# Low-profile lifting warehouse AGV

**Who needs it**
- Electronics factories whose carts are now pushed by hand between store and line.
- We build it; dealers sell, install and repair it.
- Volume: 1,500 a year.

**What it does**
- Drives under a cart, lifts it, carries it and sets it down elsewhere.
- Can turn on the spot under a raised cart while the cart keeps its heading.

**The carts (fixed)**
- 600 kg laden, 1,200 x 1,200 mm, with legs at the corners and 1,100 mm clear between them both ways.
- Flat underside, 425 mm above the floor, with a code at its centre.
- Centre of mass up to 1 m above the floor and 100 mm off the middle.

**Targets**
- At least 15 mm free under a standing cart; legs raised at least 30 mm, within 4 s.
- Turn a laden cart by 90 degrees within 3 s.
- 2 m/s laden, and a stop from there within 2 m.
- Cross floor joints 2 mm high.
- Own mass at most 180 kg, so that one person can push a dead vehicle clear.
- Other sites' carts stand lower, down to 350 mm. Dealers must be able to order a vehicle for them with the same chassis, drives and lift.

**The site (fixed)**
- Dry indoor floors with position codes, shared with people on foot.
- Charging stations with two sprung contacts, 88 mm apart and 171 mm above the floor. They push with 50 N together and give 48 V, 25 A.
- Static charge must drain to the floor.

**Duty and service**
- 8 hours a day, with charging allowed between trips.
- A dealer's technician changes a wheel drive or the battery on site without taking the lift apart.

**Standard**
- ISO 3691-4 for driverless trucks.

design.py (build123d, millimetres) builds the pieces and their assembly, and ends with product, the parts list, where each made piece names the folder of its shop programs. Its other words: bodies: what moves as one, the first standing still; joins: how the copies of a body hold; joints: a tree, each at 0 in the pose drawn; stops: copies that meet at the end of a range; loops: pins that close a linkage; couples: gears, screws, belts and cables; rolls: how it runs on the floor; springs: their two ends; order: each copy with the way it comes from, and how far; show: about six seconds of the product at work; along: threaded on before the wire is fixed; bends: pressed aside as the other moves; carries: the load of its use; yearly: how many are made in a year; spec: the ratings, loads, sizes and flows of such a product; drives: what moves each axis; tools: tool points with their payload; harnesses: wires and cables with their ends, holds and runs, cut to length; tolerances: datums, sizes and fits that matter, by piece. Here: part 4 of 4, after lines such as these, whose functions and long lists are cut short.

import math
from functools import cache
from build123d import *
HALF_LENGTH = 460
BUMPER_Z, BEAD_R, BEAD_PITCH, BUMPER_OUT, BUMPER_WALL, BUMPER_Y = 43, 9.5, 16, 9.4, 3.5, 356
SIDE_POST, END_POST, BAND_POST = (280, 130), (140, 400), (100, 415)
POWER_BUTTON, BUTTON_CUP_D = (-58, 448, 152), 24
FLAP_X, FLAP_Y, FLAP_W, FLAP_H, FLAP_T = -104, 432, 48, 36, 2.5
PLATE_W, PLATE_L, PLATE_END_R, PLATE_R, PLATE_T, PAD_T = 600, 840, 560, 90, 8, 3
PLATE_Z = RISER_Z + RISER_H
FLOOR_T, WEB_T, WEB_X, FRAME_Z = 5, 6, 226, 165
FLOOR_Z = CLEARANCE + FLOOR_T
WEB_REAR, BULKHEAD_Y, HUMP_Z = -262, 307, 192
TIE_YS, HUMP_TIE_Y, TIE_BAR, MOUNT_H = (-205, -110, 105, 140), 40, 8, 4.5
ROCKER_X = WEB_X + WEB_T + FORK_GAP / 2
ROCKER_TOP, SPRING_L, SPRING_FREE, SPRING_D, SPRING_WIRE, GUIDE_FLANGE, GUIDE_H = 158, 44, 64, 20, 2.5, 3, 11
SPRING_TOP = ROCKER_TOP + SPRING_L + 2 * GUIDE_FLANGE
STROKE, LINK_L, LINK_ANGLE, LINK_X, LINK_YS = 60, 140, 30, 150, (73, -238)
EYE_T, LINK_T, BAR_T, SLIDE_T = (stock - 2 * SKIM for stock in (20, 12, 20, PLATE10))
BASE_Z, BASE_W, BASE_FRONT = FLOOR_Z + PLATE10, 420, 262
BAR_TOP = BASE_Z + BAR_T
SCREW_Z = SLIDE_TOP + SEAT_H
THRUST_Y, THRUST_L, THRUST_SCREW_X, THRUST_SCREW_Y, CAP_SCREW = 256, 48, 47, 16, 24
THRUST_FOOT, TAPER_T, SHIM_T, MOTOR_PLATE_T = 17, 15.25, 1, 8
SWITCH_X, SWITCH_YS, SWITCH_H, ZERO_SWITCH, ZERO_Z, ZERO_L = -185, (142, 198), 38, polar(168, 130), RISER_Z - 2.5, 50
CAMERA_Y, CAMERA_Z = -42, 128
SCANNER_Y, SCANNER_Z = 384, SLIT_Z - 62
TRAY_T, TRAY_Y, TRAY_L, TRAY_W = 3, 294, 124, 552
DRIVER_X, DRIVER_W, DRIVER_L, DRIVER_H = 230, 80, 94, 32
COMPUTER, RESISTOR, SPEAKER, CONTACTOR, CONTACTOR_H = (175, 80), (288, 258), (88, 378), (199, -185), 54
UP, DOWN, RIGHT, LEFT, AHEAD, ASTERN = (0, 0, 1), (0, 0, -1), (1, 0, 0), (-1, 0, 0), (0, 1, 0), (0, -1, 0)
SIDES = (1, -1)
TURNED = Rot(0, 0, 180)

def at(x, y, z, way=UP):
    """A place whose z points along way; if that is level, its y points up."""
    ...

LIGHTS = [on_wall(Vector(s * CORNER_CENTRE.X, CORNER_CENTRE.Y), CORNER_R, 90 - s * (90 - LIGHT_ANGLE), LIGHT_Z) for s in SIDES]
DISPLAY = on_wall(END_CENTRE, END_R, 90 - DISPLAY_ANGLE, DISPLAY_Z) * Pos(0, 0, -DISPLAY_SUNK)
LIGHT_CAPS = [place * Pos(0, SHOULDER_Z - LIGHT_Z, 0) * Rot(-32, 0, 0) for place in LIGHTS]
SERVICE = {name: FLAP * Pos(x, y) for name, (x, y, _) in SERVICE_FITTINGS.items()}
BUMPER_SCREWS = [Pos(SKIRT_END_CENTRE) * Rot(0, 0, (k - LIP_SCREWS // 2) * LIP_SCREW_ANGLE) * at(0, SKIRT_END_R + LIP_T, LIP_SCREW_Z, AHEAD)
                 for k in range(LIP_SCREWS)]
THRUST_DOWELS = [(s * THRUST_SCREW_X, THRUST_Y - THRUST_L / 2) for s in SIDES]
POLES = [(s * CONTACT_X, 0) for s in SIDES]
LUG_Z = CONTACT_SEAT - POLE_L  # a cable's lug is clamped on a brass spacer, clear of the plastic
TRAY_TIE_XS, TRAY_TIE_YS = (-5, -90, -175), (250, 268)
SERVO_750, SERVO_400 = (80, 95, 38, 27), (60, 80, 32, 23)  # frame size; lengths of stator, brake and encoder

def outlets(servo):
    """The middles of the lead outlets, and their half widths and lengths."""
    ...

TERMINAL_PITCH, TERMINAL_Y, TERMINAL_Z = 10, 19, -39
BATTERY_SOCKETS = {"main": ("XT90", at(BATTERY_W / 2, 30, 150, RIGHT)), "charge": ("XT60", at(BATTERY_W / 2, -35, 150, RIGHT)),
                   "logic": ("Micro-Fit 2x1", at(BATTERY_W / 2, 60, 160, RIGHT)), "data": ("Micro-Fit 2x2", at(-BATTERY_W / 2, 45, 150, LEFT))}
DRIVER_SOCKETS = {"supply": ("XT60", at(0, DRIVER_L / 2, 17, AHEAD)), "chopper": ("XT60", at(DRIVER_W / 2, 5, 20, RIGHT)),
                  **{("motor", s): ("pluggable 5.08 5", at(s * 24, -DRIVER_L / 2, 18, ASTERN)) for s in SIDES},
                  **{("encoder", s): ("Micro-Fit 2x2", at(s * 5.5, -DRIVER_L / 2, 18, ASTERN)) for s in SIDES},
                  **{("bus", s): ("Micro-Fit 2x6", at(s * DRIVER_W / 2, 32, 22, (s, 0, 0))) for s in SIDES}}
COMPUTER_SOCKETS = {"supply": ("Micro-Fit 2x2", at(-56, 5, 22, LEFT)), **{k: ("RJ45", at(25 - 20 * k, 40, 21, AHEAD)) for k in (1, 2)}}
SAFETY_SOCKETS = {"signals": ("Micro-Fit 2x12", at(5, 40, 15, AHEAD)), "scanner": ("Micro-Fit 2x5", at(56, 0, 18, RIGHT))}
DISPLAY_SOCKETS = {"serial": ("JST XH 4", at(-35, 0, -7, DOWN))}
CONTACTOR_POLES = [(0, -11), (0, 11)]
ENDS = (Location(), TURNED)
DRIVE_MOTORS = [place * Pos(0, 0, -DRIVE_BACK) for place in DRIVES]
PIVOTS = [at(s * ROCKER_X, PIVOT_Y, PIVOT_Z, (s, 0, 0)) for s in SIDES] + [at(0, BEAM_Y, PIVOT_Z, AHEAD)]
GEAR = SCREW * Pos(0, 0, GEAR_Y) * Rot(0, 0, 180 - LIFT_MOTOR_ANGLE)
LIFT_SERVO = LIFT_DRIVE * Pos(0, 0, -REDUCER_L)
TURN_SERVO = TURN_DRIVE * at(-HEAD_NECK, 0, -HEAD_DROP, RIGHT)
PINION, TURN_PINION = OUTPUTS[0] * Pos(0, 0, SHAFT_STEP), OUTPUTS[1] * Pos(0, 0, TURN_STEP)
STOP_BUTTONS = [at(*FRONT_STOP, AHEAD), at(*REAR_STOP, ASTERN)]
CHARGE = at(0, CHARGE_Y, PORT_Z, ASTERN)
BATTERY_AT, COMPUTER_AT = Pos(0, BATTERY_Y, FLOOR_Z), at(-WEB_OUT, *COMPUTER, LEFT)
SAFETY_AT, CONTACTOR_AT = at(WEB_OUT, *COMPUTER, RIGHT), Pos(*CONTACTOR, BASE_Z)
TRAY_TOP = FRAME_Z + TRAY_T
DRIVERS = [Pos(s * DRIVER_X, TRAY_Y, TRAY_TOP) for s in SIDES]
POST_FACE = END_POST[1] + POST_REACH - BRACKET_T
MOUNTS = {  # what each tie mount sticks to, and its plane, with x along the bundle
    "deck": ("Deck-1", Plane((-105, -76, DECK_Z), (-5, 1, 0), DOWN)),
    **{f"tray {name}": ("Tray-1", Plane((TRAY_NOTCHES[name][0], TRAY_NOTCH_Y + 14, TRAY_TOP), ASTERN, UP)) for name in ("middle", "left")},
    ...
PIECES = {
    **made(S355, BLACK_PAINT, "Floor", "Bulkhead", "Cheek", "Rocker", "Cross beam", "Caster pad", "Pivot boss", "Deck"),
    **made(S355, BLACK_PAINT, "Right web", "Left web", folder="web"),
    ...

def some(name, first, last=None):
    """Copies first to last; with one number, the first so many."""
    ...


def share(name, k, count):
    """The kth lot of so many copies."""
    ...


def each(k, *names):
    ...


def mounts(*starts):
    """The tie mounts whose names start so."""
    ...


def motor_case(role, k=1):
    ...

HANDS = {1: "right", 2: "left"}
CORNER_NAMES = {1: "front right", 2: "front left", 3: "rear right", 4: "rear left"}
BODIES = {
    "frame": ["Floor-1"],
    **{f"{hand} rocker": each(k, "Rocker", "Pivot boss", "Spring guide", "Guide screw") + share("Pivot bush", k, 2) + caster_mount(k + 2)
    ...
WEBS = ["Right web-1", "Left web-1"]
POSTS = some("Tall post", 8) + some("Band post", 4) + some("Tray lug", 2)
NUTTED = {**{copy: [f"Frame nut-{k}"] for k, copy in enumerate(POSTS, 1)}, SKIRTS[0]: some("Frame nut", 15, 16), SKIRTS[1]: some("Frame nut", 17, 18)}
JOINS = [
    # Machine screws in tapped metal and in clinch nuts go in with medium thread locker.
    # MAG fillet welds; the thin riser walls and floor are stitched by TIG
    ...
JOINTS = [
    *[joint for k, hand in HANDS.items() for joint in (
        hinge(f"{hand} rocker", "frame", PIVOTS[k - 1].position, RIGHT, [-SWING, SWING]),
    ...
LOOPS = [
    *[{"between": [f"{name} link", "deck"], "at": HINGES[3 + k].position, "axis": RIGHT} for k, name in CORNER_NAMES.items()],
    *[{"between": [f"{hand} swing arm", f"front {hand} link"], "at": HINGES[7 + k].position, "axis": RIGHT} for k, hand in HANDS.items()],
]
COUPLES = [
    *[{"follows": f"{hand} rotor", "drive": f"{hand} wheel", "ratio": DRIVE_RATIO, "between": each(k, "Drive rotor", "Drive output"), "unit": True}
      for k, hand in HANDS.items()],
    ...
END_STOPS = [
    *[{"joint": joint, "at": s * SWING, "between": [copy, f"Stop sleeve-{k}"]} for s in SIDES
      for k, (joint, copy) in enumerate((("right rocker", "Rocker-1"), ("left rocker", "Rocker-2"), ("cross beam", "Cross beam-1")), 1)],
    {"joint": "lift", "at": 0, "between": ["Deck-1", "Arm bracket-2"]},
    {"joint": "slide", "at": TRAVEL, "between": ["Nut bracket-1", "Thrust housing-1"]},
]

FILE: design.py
# ---------------------------------------------------------------- Order of assembly

OUTWARD = {1: RIGHT, 2: LEFT, 3: AHEAD}


def put(copies, way=UP, travel=60):
    return {"put": [copies] if isinstance(copies, str) else copies, "from": list(way), "travel": travel}


def group(name, first, *steps):
    return {"group": name, "steps": [{"put": [first]}, *steps]}


def back(way):
    return [-v for v in way]


def outside(k):
    """The side of the vehicle on which the kth hinge of the lift lies."""
    return RIGHT if k % 2 else LEFT


def bushed(*hinges):
    return [step for k in hinges for step in (put(f"Link bush-{2 * k - 1}", back(outside(k)), 12), put(f"Link bush-{2 * k}", outside(k), 12))]


def pinned(*hinges):
    return [step for k in hinges for step in (put(f"Link pin-{k}", outside(k), 50), put(f"Circlip-{k}", back(outside(k)), 5))]


def castered(k):
    return [put(each(k, "Caster plate", "Caster fork", "Caster wheels"), DOWN), put(share("Caster screw", k, 4))]


def geared(gear, key, k, place, way):
    return [put(key, Plane(place).x_dir, 6), put(gear, way, 30), put(f"End washer-{k}", way, 10), put(f"End screw-{k}", way, 15)]


def whole(role, k=1):
    return motor_case(role, k) + each(k, f"{role} rotor", f"{role} output")


def swinging(k, name, plate, casters):
    """A rocker or the cross beam: welded, bushed, given its casters, lowered past a post or lug, and pinned into its fork."""
    way = OUTWARD[k]
    return [group(name, plate, put(f"Pivot boss-{k}", way), put([f"Caster pad-{n}" for n in casters], DOWN),
                  put(f"Pivot bush-{2 * k - 1}", way), put(f"Pivot bush-{2 * k}", back(way)), *[step for n in casters for step in castered(n)]),
            {"put": [f"@{name}"], "path": [[0, 0, 53], [0, math.copysign(11, PIVOTS[k - 1].position.Y), 0], [0, 0, 170]]},
            put(f"Pivot pin-{k}", way, 65), put(f"Pivot circlip-{k}", back(way), 6),
            {"put": [f"Stop sleeve-{k}"], "path": [[52 * v for v in way], [110 * way[1], 0, 120]]},
            put(f"Stop screw-{k}", back(way), 72), put(f"Stop nut-{k}", way, 16)]


def driven(k):
    way = OUTWARD[k]
    return [put(whole("Drive", k), way, 270), put(share("Drive screw", k, 8), way),
            put(f"Spring guide-{k}"), put(f"Guide screw-{k}"), put(f"Preload spring-{k}"),
            group(f"spring seat {k}", f"Spring bracket-{k}", put(f"Spring guide-{k + 2}", DOWN), put(f"Guide screw-{k + 2}", DOWN)),
            put(f"@spring seat {k}"), put(share("Spring bracket screw", k, 2), way),
            group(f"wheel {k}", f"Wheel hub-{k}", put(f"Tyre-{k}", way)),  # the tyre is formed on the hub
            put(f"@wheel {k}", way), put(share("Wheel screw", k, 6), way), put(f"Hub cap-{k}", way)]


def stop_fitted(k, way):
    return [put(each(k, "Stop button", "Stop head"), way), put(f"Stop ring-{k}", back(way)), put(f"Stop contacts-{k}", back(way))]


def lit(k):
    way = Plane(LIGHTS[k - 1]).z_dir
    return [put(f"Light lens-{k}", way, 20), put(f"Light board-{k}", back(way), 20), put(share("Light screw", k, 2), back(way), 20)]


ORDER = [
    {"put": ["Floor-1"]},
    put(WEBS), put("Bulkhead-1"), put(some("Caster well", 2) + some("Cheek", 2), UP, 140),
    *[group(copy.lower(), copy, *[put(nut, way, 10) for nut, way in zip(nuts, [DOWN] if copy in POSTS else [LEFT, RIGHT])]) for copy, nuts in NUTTED.items()],
    *[put(f"@{copy.lower()}", outside(k) if k in CORNER_NAMES else UP) for k, copy in enumerate(NUTTED, 1)],
    put("Cheek-3"), put("Charge bracket-1"),  # the frame is now welded, reamed and coated
    put(some("Beam buffer", 2), UP, 150),
    *swinging(1, "right rocker", "Rocker-1", [3]), *swinging(2, "left rocker", "Rocker-2", [4]), *swinging(3, "cross beam", "Cross beam-1", [1, 2]),
    *driven(1), *driven(2),

    group("slide", "Slide plate-1", put("Crosshead-1", DOWN), put(some("Hinge seat", 4)), put(some("Seat screw", 8), DOWN), *bushed(1, 2, 3, 4),
          put("Nut bracket-1"), put(some("Dowel", 2), DOWN), put(some("Nut bracket screw", 4), DOWN),
          put(each(1, "Ball screw", "Ball nut"), ASTERN, 230)),
    group("lift drive", "Motor plate-1", put(whole("Lift"), ASTERN), put(some("Reducer screw", 4), AHEAD),
          *geared("Pinion-1", "Key-1", 1, PINION, AHEAD)),
    *[group(f"swing arm {k}", f"Swing arm-{k}", *bushed(8 + k, 10 + k)) for k in HANDS],
    group("lift", "Lift base-1", put(some("Rail", 4)), put(some("Rail screw", 12)), put(some("Rail block", 4), ASTERN, 100),
          put(some("Lift switch", 2)), put(some("Switch screw", 4)),
          put("@slide"), put(some("Block screw", 16)), put("Thrust bar-1", AHEAD),
          put("Thrust housing-1", AHEAD, 90), put(some("Dowel", 3, 4)), put(some("Housing screw", 4)),
          put(each(1, "Taper cup", "Taper cone"), AHEAD, 70), put(each(2, "Taper cup", "Taper cone"), AHEAD), put("Lock nut-1", AHEAD),
          put("Bearing shim-1", AHEAD),
          put("@lift drive", AHEAD, 260), put(some("Motor plate screw", 4), AHEAD), *geared("Screw gear-1", "Key-2", 3, GEAR, AHEAD),
          put(some("Nut screw", 6), ASTERN),  # tightened with the nut run up to the thrust housing
          {"put": ["Tail housing-1"], "path": [[0, -25, 0], [0, 0, 120]]},
          put(each(1, "Tail bearing outer", "Tail bearing inner"), ASTERN, 20), put("Circlip-13", ASTERN, 10), put(some("Tail screw", 2)),
          put(some("Arm dowel", 4)), put(some("Arm bracket", 4)), put(some("Arm screw", 8), DOWN),
          put("@swing arm 1"), put("@swing arm 2"), *pinned(11, 12), put(some("Link plate", 8), UP, 90), *pinned(1, 2, 3, 4, 9, 10)),
    put("@lift", UP, 220), put(some("Base washer", 10)), put(some("Base screw", 10)), put("Contactor-1", UP, 180), put(some("Contactor screw", 2)),
    put(some("Terminal screw", 2)), {"put": ["Web strut-1"], "path": [[0, 20, 0], [0, 0, 90]]}, *[put(f"Strut screw-{k}", OUTWARD[k], 25) for k in HANDS],
    put(mounts("post"), RIGHT, 30), put(mounts("right", "left", "loop", "switches", "well", "floor", "nose", "channel", "housing"), UP, 15),

    group("cameras", "Camera bracket-1", put(some("Camera", 2), AHEAD), put(some("Sensor screw", 4), ASTERN)),
    put("@cameras", UP, 200), put(some("Camera foot screw", 2)),
    group("deck", "Deck-1", put(some("Hinge seat", 5, 8), DOWN), put(some("Seat screw", 9, 16)), *bushed(5, 6, 7, 8),
          put(whole("Turn"), DOWN), put(some("Reducer screw", 5, 8)), *geared("Turn pinion-1", "Turn key-1", 2, TURN_PINION, UP),
          put(each(1, "Inner ring", "Gear ring")), put(some("Ring screw", 12)),
          put("Zero switch-1"), put("Switch nut-1"), put("Switch nut-2", DOWN), put(mounts("deck"), DOWN)),
    put("@deck", UP, 150), *pinned(5, 6, 7, 8), put("Gear guard-1", UP, 90), *[put(f"Guard screw-{k}", outside(k), 12) for k in CORNER_NAMES],

    put(each(1, "Safety controller", "Computer"), UP, 170), put(some("Web screw", 4), RIGHT, 15), put(some("Web screw", 5, 8), LEFT, 15),
    put(each(1, "Brake resistor", "Speaker"), UP, 180), put(some("Resistor screw", 2) + some("Speaker screw", 2)),
    group("scanner", "Scanner bracket-1", put("Scanner-1", AHEAD), put(some("Sensor screw", 5, 6), ASTERN)),
    group("charging block", "Charge block-1", put(some("Charge contact", 2), ASTERN), put(some("Contact screw", 4), AHEAD),
          put(some("Pole spacer", 2), AHEAD), put(some("Pole screw", 2), AHEAD)),
    put("@scanner", UP, 180), put(some("Bracket screw", 2)), put("@charging block", ASTERN), put(some("Charge block screw", 2), AHEAD),
    put("Contact strip-1", AHEAD), put("Bumper-1", AHEAD), put("Contact strip-2", ASTERN), put("Bumper-2", ASTERN),
    *[put(f"Bumper screw-{k}", Plane(place).z_dir, 12) for k, place in enumerate([end * screw for end in ENDS for screw in BUMPER_SCREWS], 1)],
    *[step for k in HANDS for step in (put(f"Wheel arch-{k}", OUTWARD[k]), put(share("Arch screw", k, 2), OUTWARD[k]))],
    put("Front shell-1", AHEAD, 420), put("Rear shell-1", ASTERN, 420), put(some("Shell screw", 4)),
    group("front panel", "Front panel-1", *lit(1), *lit(2), *stop_fitted(1, AHEAD), put("Power button-1", AHEAD), put("Button nut-1", ASTERN),
          put(each(1, "Reset button", "Release button", "Rescue socket"), AHEAD), put(some("Service nut", 2), ASTERN), put("Socket nut-1", ASTERN),
          put("Service flap-1", AHEAD)),
    group("rear panel", "Rear panel-1", *stop_fitted(2, ASTERN), put("Display-1", ASTERN)),
    put("@front panel", AHEAD, 120), {"put": some("Panel screw", 2), "path": [[0, -40, 0], [0, 0, 120]]},
    put("@rear panel", ASTERN, 120), {"put": some("Panel screw", 3, 4), "path": [[0, 40, 0], [0, 0, 150]]},
    put("Battery-1", UP, 220), put(some("Battery screw", 4)),
    group("tray", "Tray-1", put(some("Standoff", 10) + some("Tray nut", 8), DOWN), put(some("Servo driver", 2)), put(some("Driver screw", 8)),
          put(mounts("tray"))),
    put("@tray"), put(some("Tray screw", 2)), put("Thermal pad-1"), put(each(1, "Power board", "Control board")), put(some("Board screw", 10)),

    group("front cover", "Front cover-1", *[put(f"Light cap-{k}", Plane(place).z_dir, 20) for k, place in enumerate(LIGHT_CAPS, 1)]),
    group("riser", "Riser flange-1", put("Riser floor-1"), put("Riser core-1"), put(some("Riser rib", 6), UP, 150), put("Riser top-1"),
          put("Riser wall-1", AHEAD, 320), put("Riser wall-2", ASTERN, 320)),
    put("@riser"), put(some("Riser screw", 12), UP, 180),
    *[{"put": [cover], "path": [[0, 0, 7], [0, s * 480, 0]]} for cover, s in zip(("@front cover", "Rear cover-1"), SIDES)],
    put(some("Cover screw", 8)), put(some("Cover plug", 8)),
    put("Load plate-1"), put(some("Plate screw", 8)), put("Top pad-1"), put(some("Pad plug", 8)),
]


# ---------------------------------------------------------------- Wiring
#
# Rails
#   +48V          battery, 25 Ah, 45 A continuous behind its own 50 A fuse; charged from the rear contacts through its switched port
#                 its outlets are live only while the latching power button grounds ON
#   +48V_M        behind the contactor, the drivers' common bus: 36 A with both wheels at their rating, 104 A at their peak
#   +48V_M1, M2   power board: a 35 A fuse for each servo driver, 28 A with both its motors at their rating
#   +48V_AUX      the battery's logic outlet, 5 A: feeds the converter, and the precharge of +48V_M for 2 s before the contactor closes
#   +24V          power board's converter, 5 A, with a 4 A fuse at its input; it leaves the board only through three fuses:
#   +24V_LOGIC    2.5 A: computer and cameras 1.1 A, the drivers' logic 0.4 A, control board 0.2 A; as +24V_IO, behind 1 A: sensors and lights
#   +24V_SAFE     1 A: safety controller, scanner, contactor and brake relay, 0.55 A
#   +24V_BRAKE    2.5 A: as BRAKES, behind the relay, four brakes of 0.4 A; as +24V_REL, behind 2 A: brake release
#   +5V, +3V3     control board: display and speaker 0.4 A; controller, gyro and CAN
# Drives
#   right wheel, lift       driver 1: three phases (20 A and 11 A, peaks of three times that) and the 24 V brake in a sleeve,
#   left wheel, turntable   driver 2: likewise; each encoder has a screened cable
#   driver 1's chopper puts up to 3.6 kW from the common bus into the braking resistor, at 57 V
#   the drivers' brake outputs have no supply but BRAKES, so all four brakes fall in when the relay drops, whatever the 48 V bus holds
# Stop circuit, category 1
#   the safety controller watches loops A and B through both stop buttons, the scanner's two safe outputs, both bumpers,
#   the control board's HEARTBEAT pulses and RELEASE; any of them drops SS1 at once
#   the drivers then brake the wheels at 1.3 m/s2, 1.75 m from 2 m/s with 0.1 s of response, and stop and hold lift and turntable
#   at rest, or as soon as a wheel's encoder (RIGHT_A and B, LEFT_A and B) leaves that ramp, and after 1.7 s at the latest, RELAY drops
#   STO1, STO2 and the contactor's COIL follow 0.15 s later, so the lift's motor holds the load until its brake has it
#   it starts again only if the contactor's mirror contact and the relay's guided NC contact, in series, shut EDM,
#   and after a button, a bumper or a lost heartbeat only on RESET
# Scanner fields, chosen by the safety controller from the wheels' speeds
#   docking, to 0.3 m/s: 0.2 m long and as wide as the vehicle, between a rack's legs; turning on the spot: the circle that the nose sweeps
#   travel, as wide as the rack: 0.8 m long to 1 m/s, and 2.2 m long to 2 m/s; the warning field (SLOW) is passed on by CAN
# Reversing, which only the rear bumper watches
#   the safety controller bars it with the lift up, and holds it to a crawl with the lift down; it goes by the mean of both wheels,
#   so that turning on the spot stays free
#   the lift counts as down only while CAN brings both the lower switch's signal and driver 1's count from the lift's encoder
# Brake release
#   the latching button behind the flap feeds the brakes of wheels and turntable, 1.2 A, through diodes in the drivers; never the lift's
#   in a dead vehicle its 24 V come from the rescue socket beside it
# Sockets of the control board
#   J2 front stop and power buttons, lights; J3 front bumper and speaker; J4 rear stop button, display, rear bumper and battery;
#   J5 turntable zero, and the lift's switches, which see the slide's edge 6 to 7 mm from its stops; J8 what lies behind the flap
#   The cameras go to the computer by Ethernet; computer (J6), drivers (J7, and J5 of the power board) and safety controller
#   share the CAN bus, which ends on 120 ohm at the control board and in the battery.

CAN_NETS = ["+24V_LOGIC", "GND", "CANH", "CANL"]
BUS_NETS = CAN_NETS + ["STO1", "STO2", "SS1", "BRAKES", "RELEASE"]
STOP_NETS = ["TEST_A", "TEST_B", "STOP_A", "BUMPER_F", "STOP_B", "BUMPER_R", "RESET", "HEARTBEAT"]
RIGHT_SPEED, LEFT_SPEED = ["RIGHT_A", "RIGHT_B"], ["LEFT_A", "LEFT_B"]
SCANNER_CORES = {"+24V_SAFE": "brown", "GND": "blue", "OSSD1": "black", "SLOW": "white", "OSSD2": "grey",
                 "FIELD_A": "green", "FIELD_NOT_A": "yellow", "FIELD_B": "red", "FIELD_NOT_B": "violet"}
BRAKE_AMPS = {"BRAKES": 0.8, "RELEASE": 1.2, "+24V_BRAKE": 1.2}
POWER_SOCKETS = {
    "J4": BUS_NETS + LEFT_SPEED + STOP_NETS + ["+24V_BRAKE"],
    "J5": BUS_NETS + [None] + RIGHT_SPEED,
    "J6": ["+48V_AUX", "GND", "COIL", "GND", "TEST_A", "MIRROR"],
    "J7": ["+24V_SAFE", *BUS_NETS[1:7], "RELAY", "RELEASE"] + LEFT_SPEED + STOP_NETS + RIGHT_SPEED + ["COIL", "EDM", "PRECHARGE"],
}
CONTROL_SOCKETS = {
    "J1": POWER_SOCKETS["J4"],
    "J2": ["TEST_A", "LOOP_A", "TEST_B", "LOOP_B", "ON", "GND", "+24V_IO", "LAMP", "LIGHT", "+24V_IO", "LIGHT", "+24V_IO"],
    "J3": ["BUMPER_F", "GND", "SPEAKER_P", "SPEAKER_N"] + [None] * 4,  # of a size that none of its neighbours has
    "J4": ["LOOP_A", "STOP_A", "LOOP_B", "STOP_B", "+5V", "GND", "TX", "RX", "BUMPER_R", "GND", "CANH", "CANL", "ON", "GND"],
    "J5": ["+24V_IO", "GND", "LIFT_DOWN", "+24V_IO", "GND", "LIFT_UP", "+24V_IO", "GND", "ZERO", None],
    "J6": CAN_NETS,
    "J7": BUS_NETS + ["RELEASE"] + LEFT_SPEED,
    "J8": ["+24V_IO", "RESET", "+24V_REL", "RELEASE", "RESCUE", "GND"],
}
# Most harnesses are laid last; what a panel or the deck will hide is wired before these go on
WIRED, BEFORE_DECK, ON_DECK, ON_PANEL = "Board screw-10", "Camera foot screw-2", mounts("deck")[0], "Socket nut-1"
THREADED = {"fitted_in_place": True}  # a bumper's crimped leads go through the skirt, then into the housing


def colour(net):
    return "red" if net[0] == "+" else {"GND": "black", "CANH": "yellow", "CANL": "green"}.get(net, "blue")


def control(ref):
    return {"board": "Control board-1", "ref": ref}


def power(ref):
    return {"board": "Power board-1", "ref": ref}


def plug(copy, place, socket, **words):
    kind, mouth = socket[0], Plane(place * socket[1])
    return {"on": copy, "by": kind, "at": mouth.origin, "out": mouth.z_dir, "row": mouth.x_dir, **words}


def lead(copy, point, out):
    return {"on": copy, "by": "lead", "at": point, "out": out}


def tie(copy, point, along):
    return {"tie": copy, "at": point, "along": along}


def mounted(name, radius):
    plane = MOUNTS[name][1]
    return tie(mounts(name)[0], plane.offset(MOUNT_H + radius).origin, plane.x_dir)


def beside_web(k, y, radius, top=FRAME_Z):
    return tie(WEBS[k - 1], (SIDES[k - 1] * (WEB_X - radius), y, top - TIE_BAR / 2), AHEAD)


def last(**listed):
    """Ends that are plugged, or holds that are closed, once the boards are in."""
    return {name: item | {"after": WIRED} for name, item in listed.items()}


def fan(ref, first, count, end, size="AWG24", amps=0.2):
    """So many wires from a socket of the control board, from its pin first on, to the pins of another end."""
    return [[net, f"board.{first + k}", f"{end}.{k + 1}", f"{size} {colour(net)}", amps]
            for k, net in enumerate(CONTROL_SOCKETS[ref][first - 1:first - 1 + count])]


def sensor_cable(first, end):
    return {"kind": "3x0.14 flex cable", "d": 3.5, "from": "board", "to": end,
            "cores": [[CONTROL_SOCKETS["J5"][first - 1 + k], str(first + k), str(k + 1), hue, 0.2] for k, hue in enumerate(("brown", "blue", "black"))]}


def stop_ends(k):
    """The loops come into a stop button's two blocks on one side, and leave them on the other."""
    place = STOP_BUTTONS[k - 1]
    return {name: {"on": f"Stop contacts-{k}", "by": "ferrule", "at": (place * Pos(s * TERMINAL_Y, 0, TERMINAL_Z)).position,
                   "out": Plane(place).x_dir * s, "row": UP, "pitch": TERMINAL_PITCH} for name, s in zip(("feed", "return"), SIDES)}


def stop_wires(ref):
    """Loop A goes through the lower block, loop B through the upper."""
    return [[net, f"board.{k}", terminal, f"AWG22 {hue}", 0.2] for k, (net, (terminal, hue)) in
            enumerate(zip(CONTROL_SOCKETS[ref], (("feed.1", "blue"), ("return.1", "blue"), ("feed.2", "white"), ("return.2", "white"))), 1)]


def pair(plus, amps):
    return [[net, f"a.{pin}", f"b.{pin}", f"AWG12 silicone {colour(net)}", amps] for pin, net in enumerate(("GND", plus), 1)]


def straight(nets, size, amps):
    """Pin to pin; the first two, the supply, and what feeds brakes are of that size."""
    loads = BRAKE_AMPS | dict.fromkeys(nets[:2], amps)
    return [[net, f"a.{pin}", f"b.{pin}", f"{size if net in loads else 'AWG24'} {colour(net)}", loads.get(net, 0.2)] for pin, net in enumerate(nets, 1) if net]


def harness(name, ends, runs, holds=(), wires=(), cables=(), after=WIRED):
    return {"name": name, "after": after, "ends": ends, "holds": dict(holds), "runs": runs, "wires": list(wires), "cables": list(cables)}


def covered(cover, *via):
    return {"via": list(via), "cover": cover}


def servo_harness(name, role, copy, place, servo, ways, driver, side, size, amps, holds, runs, after=WIRED):
    """Phases, brake and encoder of a motor; ways: how their leads leave the outlets, in the motor's own frame."""
    ends = {part: lead(f"{role} {part}-{copy}", mouth.origin, mouth.z_dir)
            for (part, (middle, x, z)), way in zip(outlets(servo).items(), ways)
            for mouth in [Plane(place * at(*(middle + (way[0] * x, 0, way[2] * z)), way))]}
    on_driver = f"Servo driver-{driver}", DRIVERS[driver - 1]
    ends |= last(power=plug(*on_driver, DRIVER_SOCKETS["motor", side], amps=23, keyed="coding pins"),  # the high-current series
                 feedback=plug(*on_driver, DRIVER_SOCKETS["encoder", side], keyed="tied to its motor plug"))
    tag = name.upper().replace(" ", "_")
    wires = [[f"{tag}_{phase}", f"stator.{k}", f"power.{k}", f"{size} silicone {hue}", amps]
             for k, (phase, hue) in enumerate(zip("UVW", ("brown", "black", "grey")), 1)]
    wires += [[f"{tag}_BRAKE{k}", f"brake.{k}", f"power.{k + 3}", "AWG22 silicone white", 0.4] for k in (1, 2)]
    cores = [[f"{tag}_{net}", str(k), str(k), hue, 0.15] for k, (net, hue) in enumerate(zip(("5V", "0V", "A", "B"), ("red", "black", "blue", "white")), 1)]
    return harness(name, ends, runs, holds, wires,
                   [{"kind": "4x0.14 screened robot cable", "d": 4.4, "from": "encoder", "to": "feedback", "cores": cores}], after)


HARNESSES = [
    harness("Battery", {"a": plug("Battery-1", BATTERY_AT, BATTERY_SOCKETS["main"]), "logic": plug("Battery-1", BATTERY_AT, BATTERY_SOCKETS["logic"]),
                        "b": power("J1"), "aux": power("J6"), "coil": lead("Contactor-1", (CONTACTOR_AT * Pos(10, 20, 35)).position, AHEAD),
                        **{pole: {"on": f"Terminal screw-{n}", "by": "ring M5", "at": (CONTACTOR_AT * Pos(*CONTACTOR_POLES[n - 1], CONTACTOR_H)).position,
                                  "out": way, "row": UP} for pole, n, way in (("line", 1, ASTERN), ("load", 2, AHEAD))}},
            [["a", 135, "t1", 100, "t2", 115, "hump", 110, "t3", 110, "corner"], covered("braid", "corner", 120, (185, 246, 150), "b"),
             ["a", 150, (190, -265, 135), "line"], ["load", 100, "t2"],
             ["logic", 130, "t1"], ["coil", 120, "t2"], covered("braid", "corner", 160, (179, 240, 148), (172, 250, 200), "aux")],
            {**{f"t{n}": beside_web(1, y, 7) for n, y in enumerate(TIE_YS[:3], 1)}, "hump": mounted("right hump", 7), "corner": mounted("right corner", 7)},
            [["GND", "a.1", "b.1", "AWG8 silicone black", 45], ["+48V", "a.2", "line.1", "AWG8 silicone red", 45],
             ["+48V_M", "load.1", "b.2", "AWG8 silicone red", 45],
             *[[net, f"aux.{k}", f"logic.{k}", f"AWG20 {colour(net)}", 3] for k, net in enumerate(POWER_SOCKETS["J6"][:2], 1)],
             *[[net, f"aux.{k + 2}", f"coil.{k}", f"AWG22 {colour(net)}", 0.2] for k, net in enumerate(POWER_SOCKETS["J6"][2:], 1)]]),
    harness("Charging", {"b": plug("Battery-1", BATTERY_AT, BATTERY_SOCKETS["charge"], after="Battery screw-4"),
                         **{pole: {"on": f"Pole screw-{n}", "by": "ring M5", "at": (CHARGE * Pos(*POLES[n - 1], LUG_Z)).position, "out": DOWN, "row": AHEAD}
                            for pole, n in (("plus", 1), ("minus", 2))}},
            [["plus", 115, "post", 125, (175, -395, 150), (160, -356, 178), "b"], ["minus", 66, "channel", 150, "post"]],
            {"post": mounted("post 7", 5), "channel": mounted("channel", 2.5)},
            [["CHARGE", "plus.1", "b.2", "AWG12 silicone red", 25], ["GND", "minus.1", "b.1", "AWG12 silicone black", 25]], after="Charge block screw-2"),
    harness("Right supply", {"a": power("J2"), "b": plug("Servo driver-1", DRIVERS[0], DRIVER_SOCKETS["supply"])},
            [["a", 140, (160, 352, 220), (210, 380, 192), "b"]], wires=pair("+48V_M1", 28)),
    harness("Left supply", {"a": power("J3"), "b": plug("Servo driver-2", DRIVERS[1], DRIVER_SOCKETS["supply"])},
            [["a", 105, (34, 355, 218), (22, 366, 190), "t1", 90, "t2", 90, "t3", 79, (-215, 376, 182), "b"]],
            {f"t{n}": tie("Tray-1", (x, TRAY_Y + TRAY_L / 2, TRAY_TOP + 5), LEFT) for n, x in enumerate(TRAY_TIE_XS, 1)}, pair("+48V_M2", 28)),
    harness("Braking resistor", {"a": lead("Brake resistor-1", (RESISTOR[0], RESISTOR[1] + 40, FLOOR_Z + 26), UP),
                                 "b": plug("Servo driver-1", DRIVERS[0], DRIVER_SOCKETS["chopper"], keyed="of the other gender than the supply's")},
            [["a", 145, (298, 299, 165), "b"]], wires=[[f"CHOPPER{k}", f"a.{k}", f"b.{k}", "AWG14 silicone white", 13] for k in (1, 2)]),

    *[servo_harness(f"{hand.capitalize()} wheel", "Drive", k, DRIVE_MOTORS[k - 1], SERVO_750, [(s, 0, 0), UP, UP], k, -s, "AWG14", 20,
                    {"web": mounted(f"{hand} web", 5.5)},
                    [covered("braid", "stator", 118, "web", 145, "power"), covered("sleeve", "brake", 165, (s * 162, 40, 128), "web"),
                     ["encoder", 195, (s * 160, 44, 136), "web", 145, (s * 210, 160, 155), "feedback"]]) for (k, hand), s in zip(HANDS.items(), SIDES)],
    servo_harness("Lift", "Lift", 1, LIFT_SERVO, SERVO_400, [DOWN, LEFT, LEFT], 1, 1, "AWG16", 11,
                  {"fork": {"at": (135, 85, 152), "along": RIGHT}, "web": tie("Right web-1", (WEB_X + WEB_T / 2, TIE_YS[3], FRAME_Z + 5), (1, 2, 0))},
                  [covered("braid", "stator", 90, "fork", 125, (180, 88, 151), "web", 110, "power"),
                   covered("sleeve", "brake", 60, "fork"), ["encoder", 61, "fork"], ["web", 110, "feedback"]], BEFORE_DECK),
    servo_harness("Turntable", "Turn", 1, TURN_SERVO, SERVO_400, [RIGHT, RIGHT, RIGHT], 2, -1, "AWG16", 11,
                  {"deck": mounted("deck", 5), **last(loop=mounted("loop", 5), web=beside_web(2, HUMP_TIE_Y, 5, HUMP_Z))},
                  [covered("braid", "stator", 145, (-40, -98, 182), "deck", 240, (-148, -72, 150), (-180, -78, 100), "loop", 145, "web", 210, "power"),
                   covered("sleeve", "brake", 100, "deck"), ["encoder", 85, "deck"], ["web", 210, "feedback"]], ON_DECK),

    harness("Board link", {"a": power("J4"), "b": control("J1")}, [["a", 65, "b"]], wires=straight(POWER_SOCKETS["J4"], "AWG20", 2.5)),
    *[harness(f"{hand.capitalize()} bus", {"a": socket, "b": plug(f"Servo driver-{k}", DRIVERS[k - 1], DRIVER_SOCKETS["bus", -s])},
              [covered("twisted", "a", 36, "b")], wires=straight(nets, "AWG22", 1))
      for (k, hand), s, socket, nets in zip(HANDS.items(), SIDES, (power("J5"), control("J7")), (POWER_SOCKETS["J5"], CONTROL_SOCKETS["J7"]))],
    harness("Safety", {"a": power("J7"), "b": plug("Safety controller-1", SAFETY_AT, SAFETY_SOCKETS["signals"])},
            [covered("braid", "a", 205, (170, 288, 214), (235, 272, 210), (282, 262, 198), "t", 100, "b")],
            {"t": tie("Tray-1", (TRAY_W / 2 + 4.5, TRAY_TIE_YS[0], FRAME_Z + 1), (0, -1, -1))}, straight(POWER_SOCKETS["J7"], "AWG22", 0.55)),
    harness("Scanner", {"scanner": lead("Scanner-1", (30, SCANNER_Y + 26, SCANNER_Z + 18), RIGHT),
                        "controller": plug("Safety controller-1", SAFETY_AT, SAFETY_SOCKETS["scanner"])},
            [["scanner", 120, "post", 135, (182, 392, 132), "tray", 175, (262, 335, 145), (258, 285, 95), "controller"]],
            {"post": mounted("post scanner", 2.7), **last(tray=tie("Tray-1", (DRIVER_X, TRAY_Y + TRAY_L / 2, FRAME_Z - 2.7), RIGHT))},
            cables=[{"kind": "9x0.14 flex cable", "d": 5.4, "from": "scanner", "to": "controller",
                     "cores": [[net, str(k), str(k), hue, 0.2] for k, (net, hue) in enumerate(SCANNER_CORES.items(), 1)]}], after="Bracket screw-2"),
    harness("Computer", {"board": control("J6"), "computer": plug("Computer-1", COMPUTER_AT, COMPUTER_SOCKETS["supply"])},
            [covered("twisted", "board", 190, (-200, 314, 208), (-265, 310, 205), "t", 105, "computer")],
            {"t": tie("Tray-1", (-TRAY_W / 2 - 3, TRAY_TIE_YS[1], FRAME_Z + 1), ASTERN)}, fan("J6", 1, 4, "computer", "AWG22", 1.1)),
    harness("Cameras", {**{f"camera{k}": lead(f"Camera-{k}", (-27, 27, CAMERA_Z + s * 19), (-1, 1, 0)) for k, s in zip(HANDS, SIDES)},
                        **{f"port{k}": plug("Computer-1", COMPUTER_AT, COMPUTER_SOCKETS[k], keyed="either port serves", after=WIRED) for k in HANDS}},
            [["camera1", 75, "fork", 180, (-175, 84, 151), "web", 52, "port1"], ["camera2", 85, "fork"], ["web", 70, "port2"]],
            {"fork": {"at": (-85, 62, 148), "along": (-4, 1, 0)}, "web": tie("Left web-1", (-WEB_X - WEB_T / 2, TIE_YS[3], FRAME_Z + 4), (-3, 4, 0))},
            cables=[{"kind": "Cat6 slim patch cable", "d": 3.8, "from": f"camera{k}", "to": f"port{k}", "amps": 0.2} for k in HANDS], after=BEFORE_DECK),
    harness("Lift sensors", {**last(board=control("J5")), "zero": {"on": "Zero switch-1", "by": "M8 3", "at": (*ZERO_SWITCH, ZERO_Z - ZERO_L), "out": DOWN},
                             **{name: lead(f"Lift switch-{k}", (SWITCH_X - 9, SWITCH_YS[k - 1], BASE_Z + 24), LEFT) for k, name in ((1, "down"), (2, "up"))}},
            [["board", 120, (-8, 310, 208), (0, 300, 185), "tray"], covered("sleeve", "tray", 69, (0, 254, 170), "housing"),
             ["housing", 155, (-90, 235, 135), "well", 100, "web", 100, "down"], ["web", 52, "up"], ["housing", 175, (-85, 180, 125), "zero"]],
            {**last(tray=mounted("tray middle", 4)), "housing": mounted("housing", 4), "well": mounted("well", 3), "web": mounted("switches", 3)},
            cables=[sensor_cable(first, end) for first, end in ((1, "down"), (4, "up"), (7, "zero"))], after=BEFORE_DECK),
    harness("Front panel", {**last(board=control("J2")), "button": lead("Power button-1", Vector(POWER_BUTTON) - (0, 33, 0), ASTERN),
                            **stop_ends(1), **{hand: {"board": f"Light board-{k}", "ref": "J1"} for k, hand in HANDS.items()}},
            [covered("braid", "board", 50, "fork"), ["fork", 90, "feed"], ["fork", 65, "button"], ["right_post", 95, (156, 395, 162), "return"],
             ["fork", 185, (70, 398, 186), "right_post", 140, "right"], ["fork", 125, (-100, 405, 180), "left_post", 130, "left"]],
            {"fork": {"at": (-30, 380, 190), "along": (0, 1, -1)}, **last(right_post=mounted("post 5", 2), left_post=mounted("post 6", 1.5))},
            stop_wires("J2") + fan("J2", 5, 4, "button") + fan("J2", 9, 2, "right") + fan("J2", 11, 2, "left"), after=ON_PANEL),
    harness("Service", {**last(board=control("J8")),
                        **{name: lead(f"{name.capitalize()} button-1", SERVICE[name].position - (0, 20, 0), ASTERN) for name in ("reset", "release")},
                        "rescue": {"on": "Rescue socket-1", "by": "solder", "at": SERVICE["rescue"].position - (0, 13, 0), "out": ASTERN, "row": RIGHT, "pitch": 3}},
            [covered("braid", "board", 46, "fork"), ["fork", 55, "reset"], ["fork", 55, "release"], ["fork", 70, "rescue"]],
            {"fork": {"at": (FLAP_X, 378, 188), "along": (0, 1, -2)}},
            fan("J8", 1, 2, "reset") + fan("J8", 3, 2, "release", "AWG22", 1.2) + fan("J8", 5, 2, "rescue", "AWG22", 1.2), after=ON_PANEL),
    harness("Nose", {"board": control("J3") | THREADED, "bumper": lead("Contact strip-1", (0, HALF_LENGTH - 13, BUMPER_Z), ASTERN),
                     "speaker": lead("Speaker-1", (SPEAKER[0] - 26, SPEAKER[1] + 16, FLOOR_Z + 14), LEFT)},
            [covered("braid", "board", 150, (-140, 368, 205), (-140, 390, 160), "post"),
             ["post", 140, (-100, 415, 48), "floor", 60, "bumper"], ["floor", 120, "speaker"]],
            {"post": tie("Tall post-6", (-END_POST[0], POST_FACE - 2.5, 110), DOWN), "floor": mounted("nose", 2)},
            fan("J3", 1, 2, "bumper") + fan("J3", 3, 2, "speaker")),

    harness("Rear", {"board": control("J4") | THREADED, "battery": plug("Battery-1", BATTERY_AT, BATTERY_SOCKETS["data"]),
                     "display": plug("Display-1", TURNED * DISPLAY, DISPLAY_SOCKETS["serial"]), **stop_ends(2),
                     "bumper": lead("Contact strip-2", (0, 13 - HALF_LENGTH, BUMPER_Z), AHEAD)},
            [covered("braid", "board", 100, (-168, 305, 206), (-178, 298, 186), "tray", 110, (-182, 245, 150), "corner", 110, "t3", 110, "hump", 115, "t2", 100, "t1", 85, "fork"),
             ["t1", 135, "battery"], ["fork", 70, "feed"], ["fork", 130, (-250, -312, 178), (-285, -332, 170), "return"], ["fork", 155, "display"],
             ["fork", 165, (-175, -390, 142), "post", 170, (-92, -410, 130), (-80, -412, 90), "floor", 70, "bumper"]],
            {**{f"t{n}": beside_web(2, y, 4) for n, y in enumerate(TIE_YS[:3], 1)}, "tray": mounted("tray left", 4), "corner": mounted("left corner", 4),
             "hump": mounted("left hump", 4), "fork": {"at": (-215, -285, 161), "along": ASTERN}, "post": mounted("post 8", 1.5), "floor": mounted("floor", 1.5)},
            stop_wires("J4") + fan("J4", 5, 4, "display") + fan("J4", 9, 2, "bumper") + fan("J4", 11, 4, "battery")),
]

product = {
    "name": "Low-profile lifting warehouse AGV",
    "yearly": 1500,
    "pieces": PIECES,
    "bodies": BODIES,
    "joins": JOINS,
    "joints": JOINTS,
    "loops": LOOPS,
    "couples": COUPLES,
    "stops": END_STOPS,
    "bends": [[buffer, "Cross beam-1"] for buffer in some("Beam buffer", 2)],
    "springs": [{"copy": f"Preload spring-{k}", "from": [f"{HANDS[k]} rocker", (s * ROCKER_X, 0, ROCKER_TOP + GUIDE_FLANGE)],
                 "to": ["frame", (s * ROCKER_X, 0, SPRING_TOP - GUIDE_FLANGE)]} for k, s in zip(HANDS, SIDES)],
    "rolls": {"along": AHEAD, "wheels": [[f"{hand} wheel", f"Tyre-{k}"] for k, hand in HANDS.items()]
              + [[f"{name} caster", f"Caster wheels-{k}"] for k, name in CORNER_NAMES.items()]},
    "drives": [
        # 2.4 Nm x 15 x 0.94; 3,200 rpm gives 2 m/s
        *[{"joint": f"{hand} wheel", "by": each(k, "Drive stator", "Drive rotor"), "rated": 33, "peak": 95, "speed": 1270, "brake": True}
          for k, hand in HANDS.items()],
        # 1.27 Nm x 10 x 0.94 pulls 13.5 kN through a screw of efficiency 0.9;
        # the links give tan 30 of that at the foot of the stroke, and more above
        {"joint": "lift", "by": ["Lift stator-1", "Lift rotor-1"], "rated": 7500, "peak": 15000, "speed": 20, "brake": True},
        # 32 Nm at the reducer x 7.5 x 0.96, which puts 100 MPa on the pinion's key; the driver limits the peak to 120 MPa there
        {"joint": "turntable", "by": ["Turn stator-1", "Turn rotor-1"], "rated": 230, "peak": 280, "speed": 60, "brake": True},
    ],
    "tools": [{"on": "Load plate-1", "at": (0, 0, PLATE_Z + PLATE_T + PAD_T), "payload_kg": 600}],
    "carries": [{"on": ["Top pad-1"], "newtons": 5900}],
    "tolerances": {name: {"features": [{"at": point, "size": "H7", "position": 0.02} for point in points]} for name, points in (
        ("Thrust bar", [(x, y, BAR_T / 2) for x, y in THRUST_DOWELS]),
        ("Thrust housing", [(x, BAR_TOP - SCREW_Z + THRUST_FOOT / 2, THRUST_L / 2) for x, _ in THRUST_DOWELS]))},
    "harnesses": HARNESSES,
    "order": ORDER,
    "show": [
        {"light": True, "seconds": 0.4},
        {"move": {"roll": 500}, "seconds": 1.2},
        {"move": {"lift": STROKE}, "seconds": 1.4},
        {"move": {"turntable": 180}, "seconds": 2},
        {"move": {"roll": 0}, "seconds": 1.2},
        {"move": {"lift": 0}, "seconds": 1.2},
    ],
    "spec": {"size": [650, 940, 403], "grams": 150000, "volts": 48, "run_hours": 8},
}
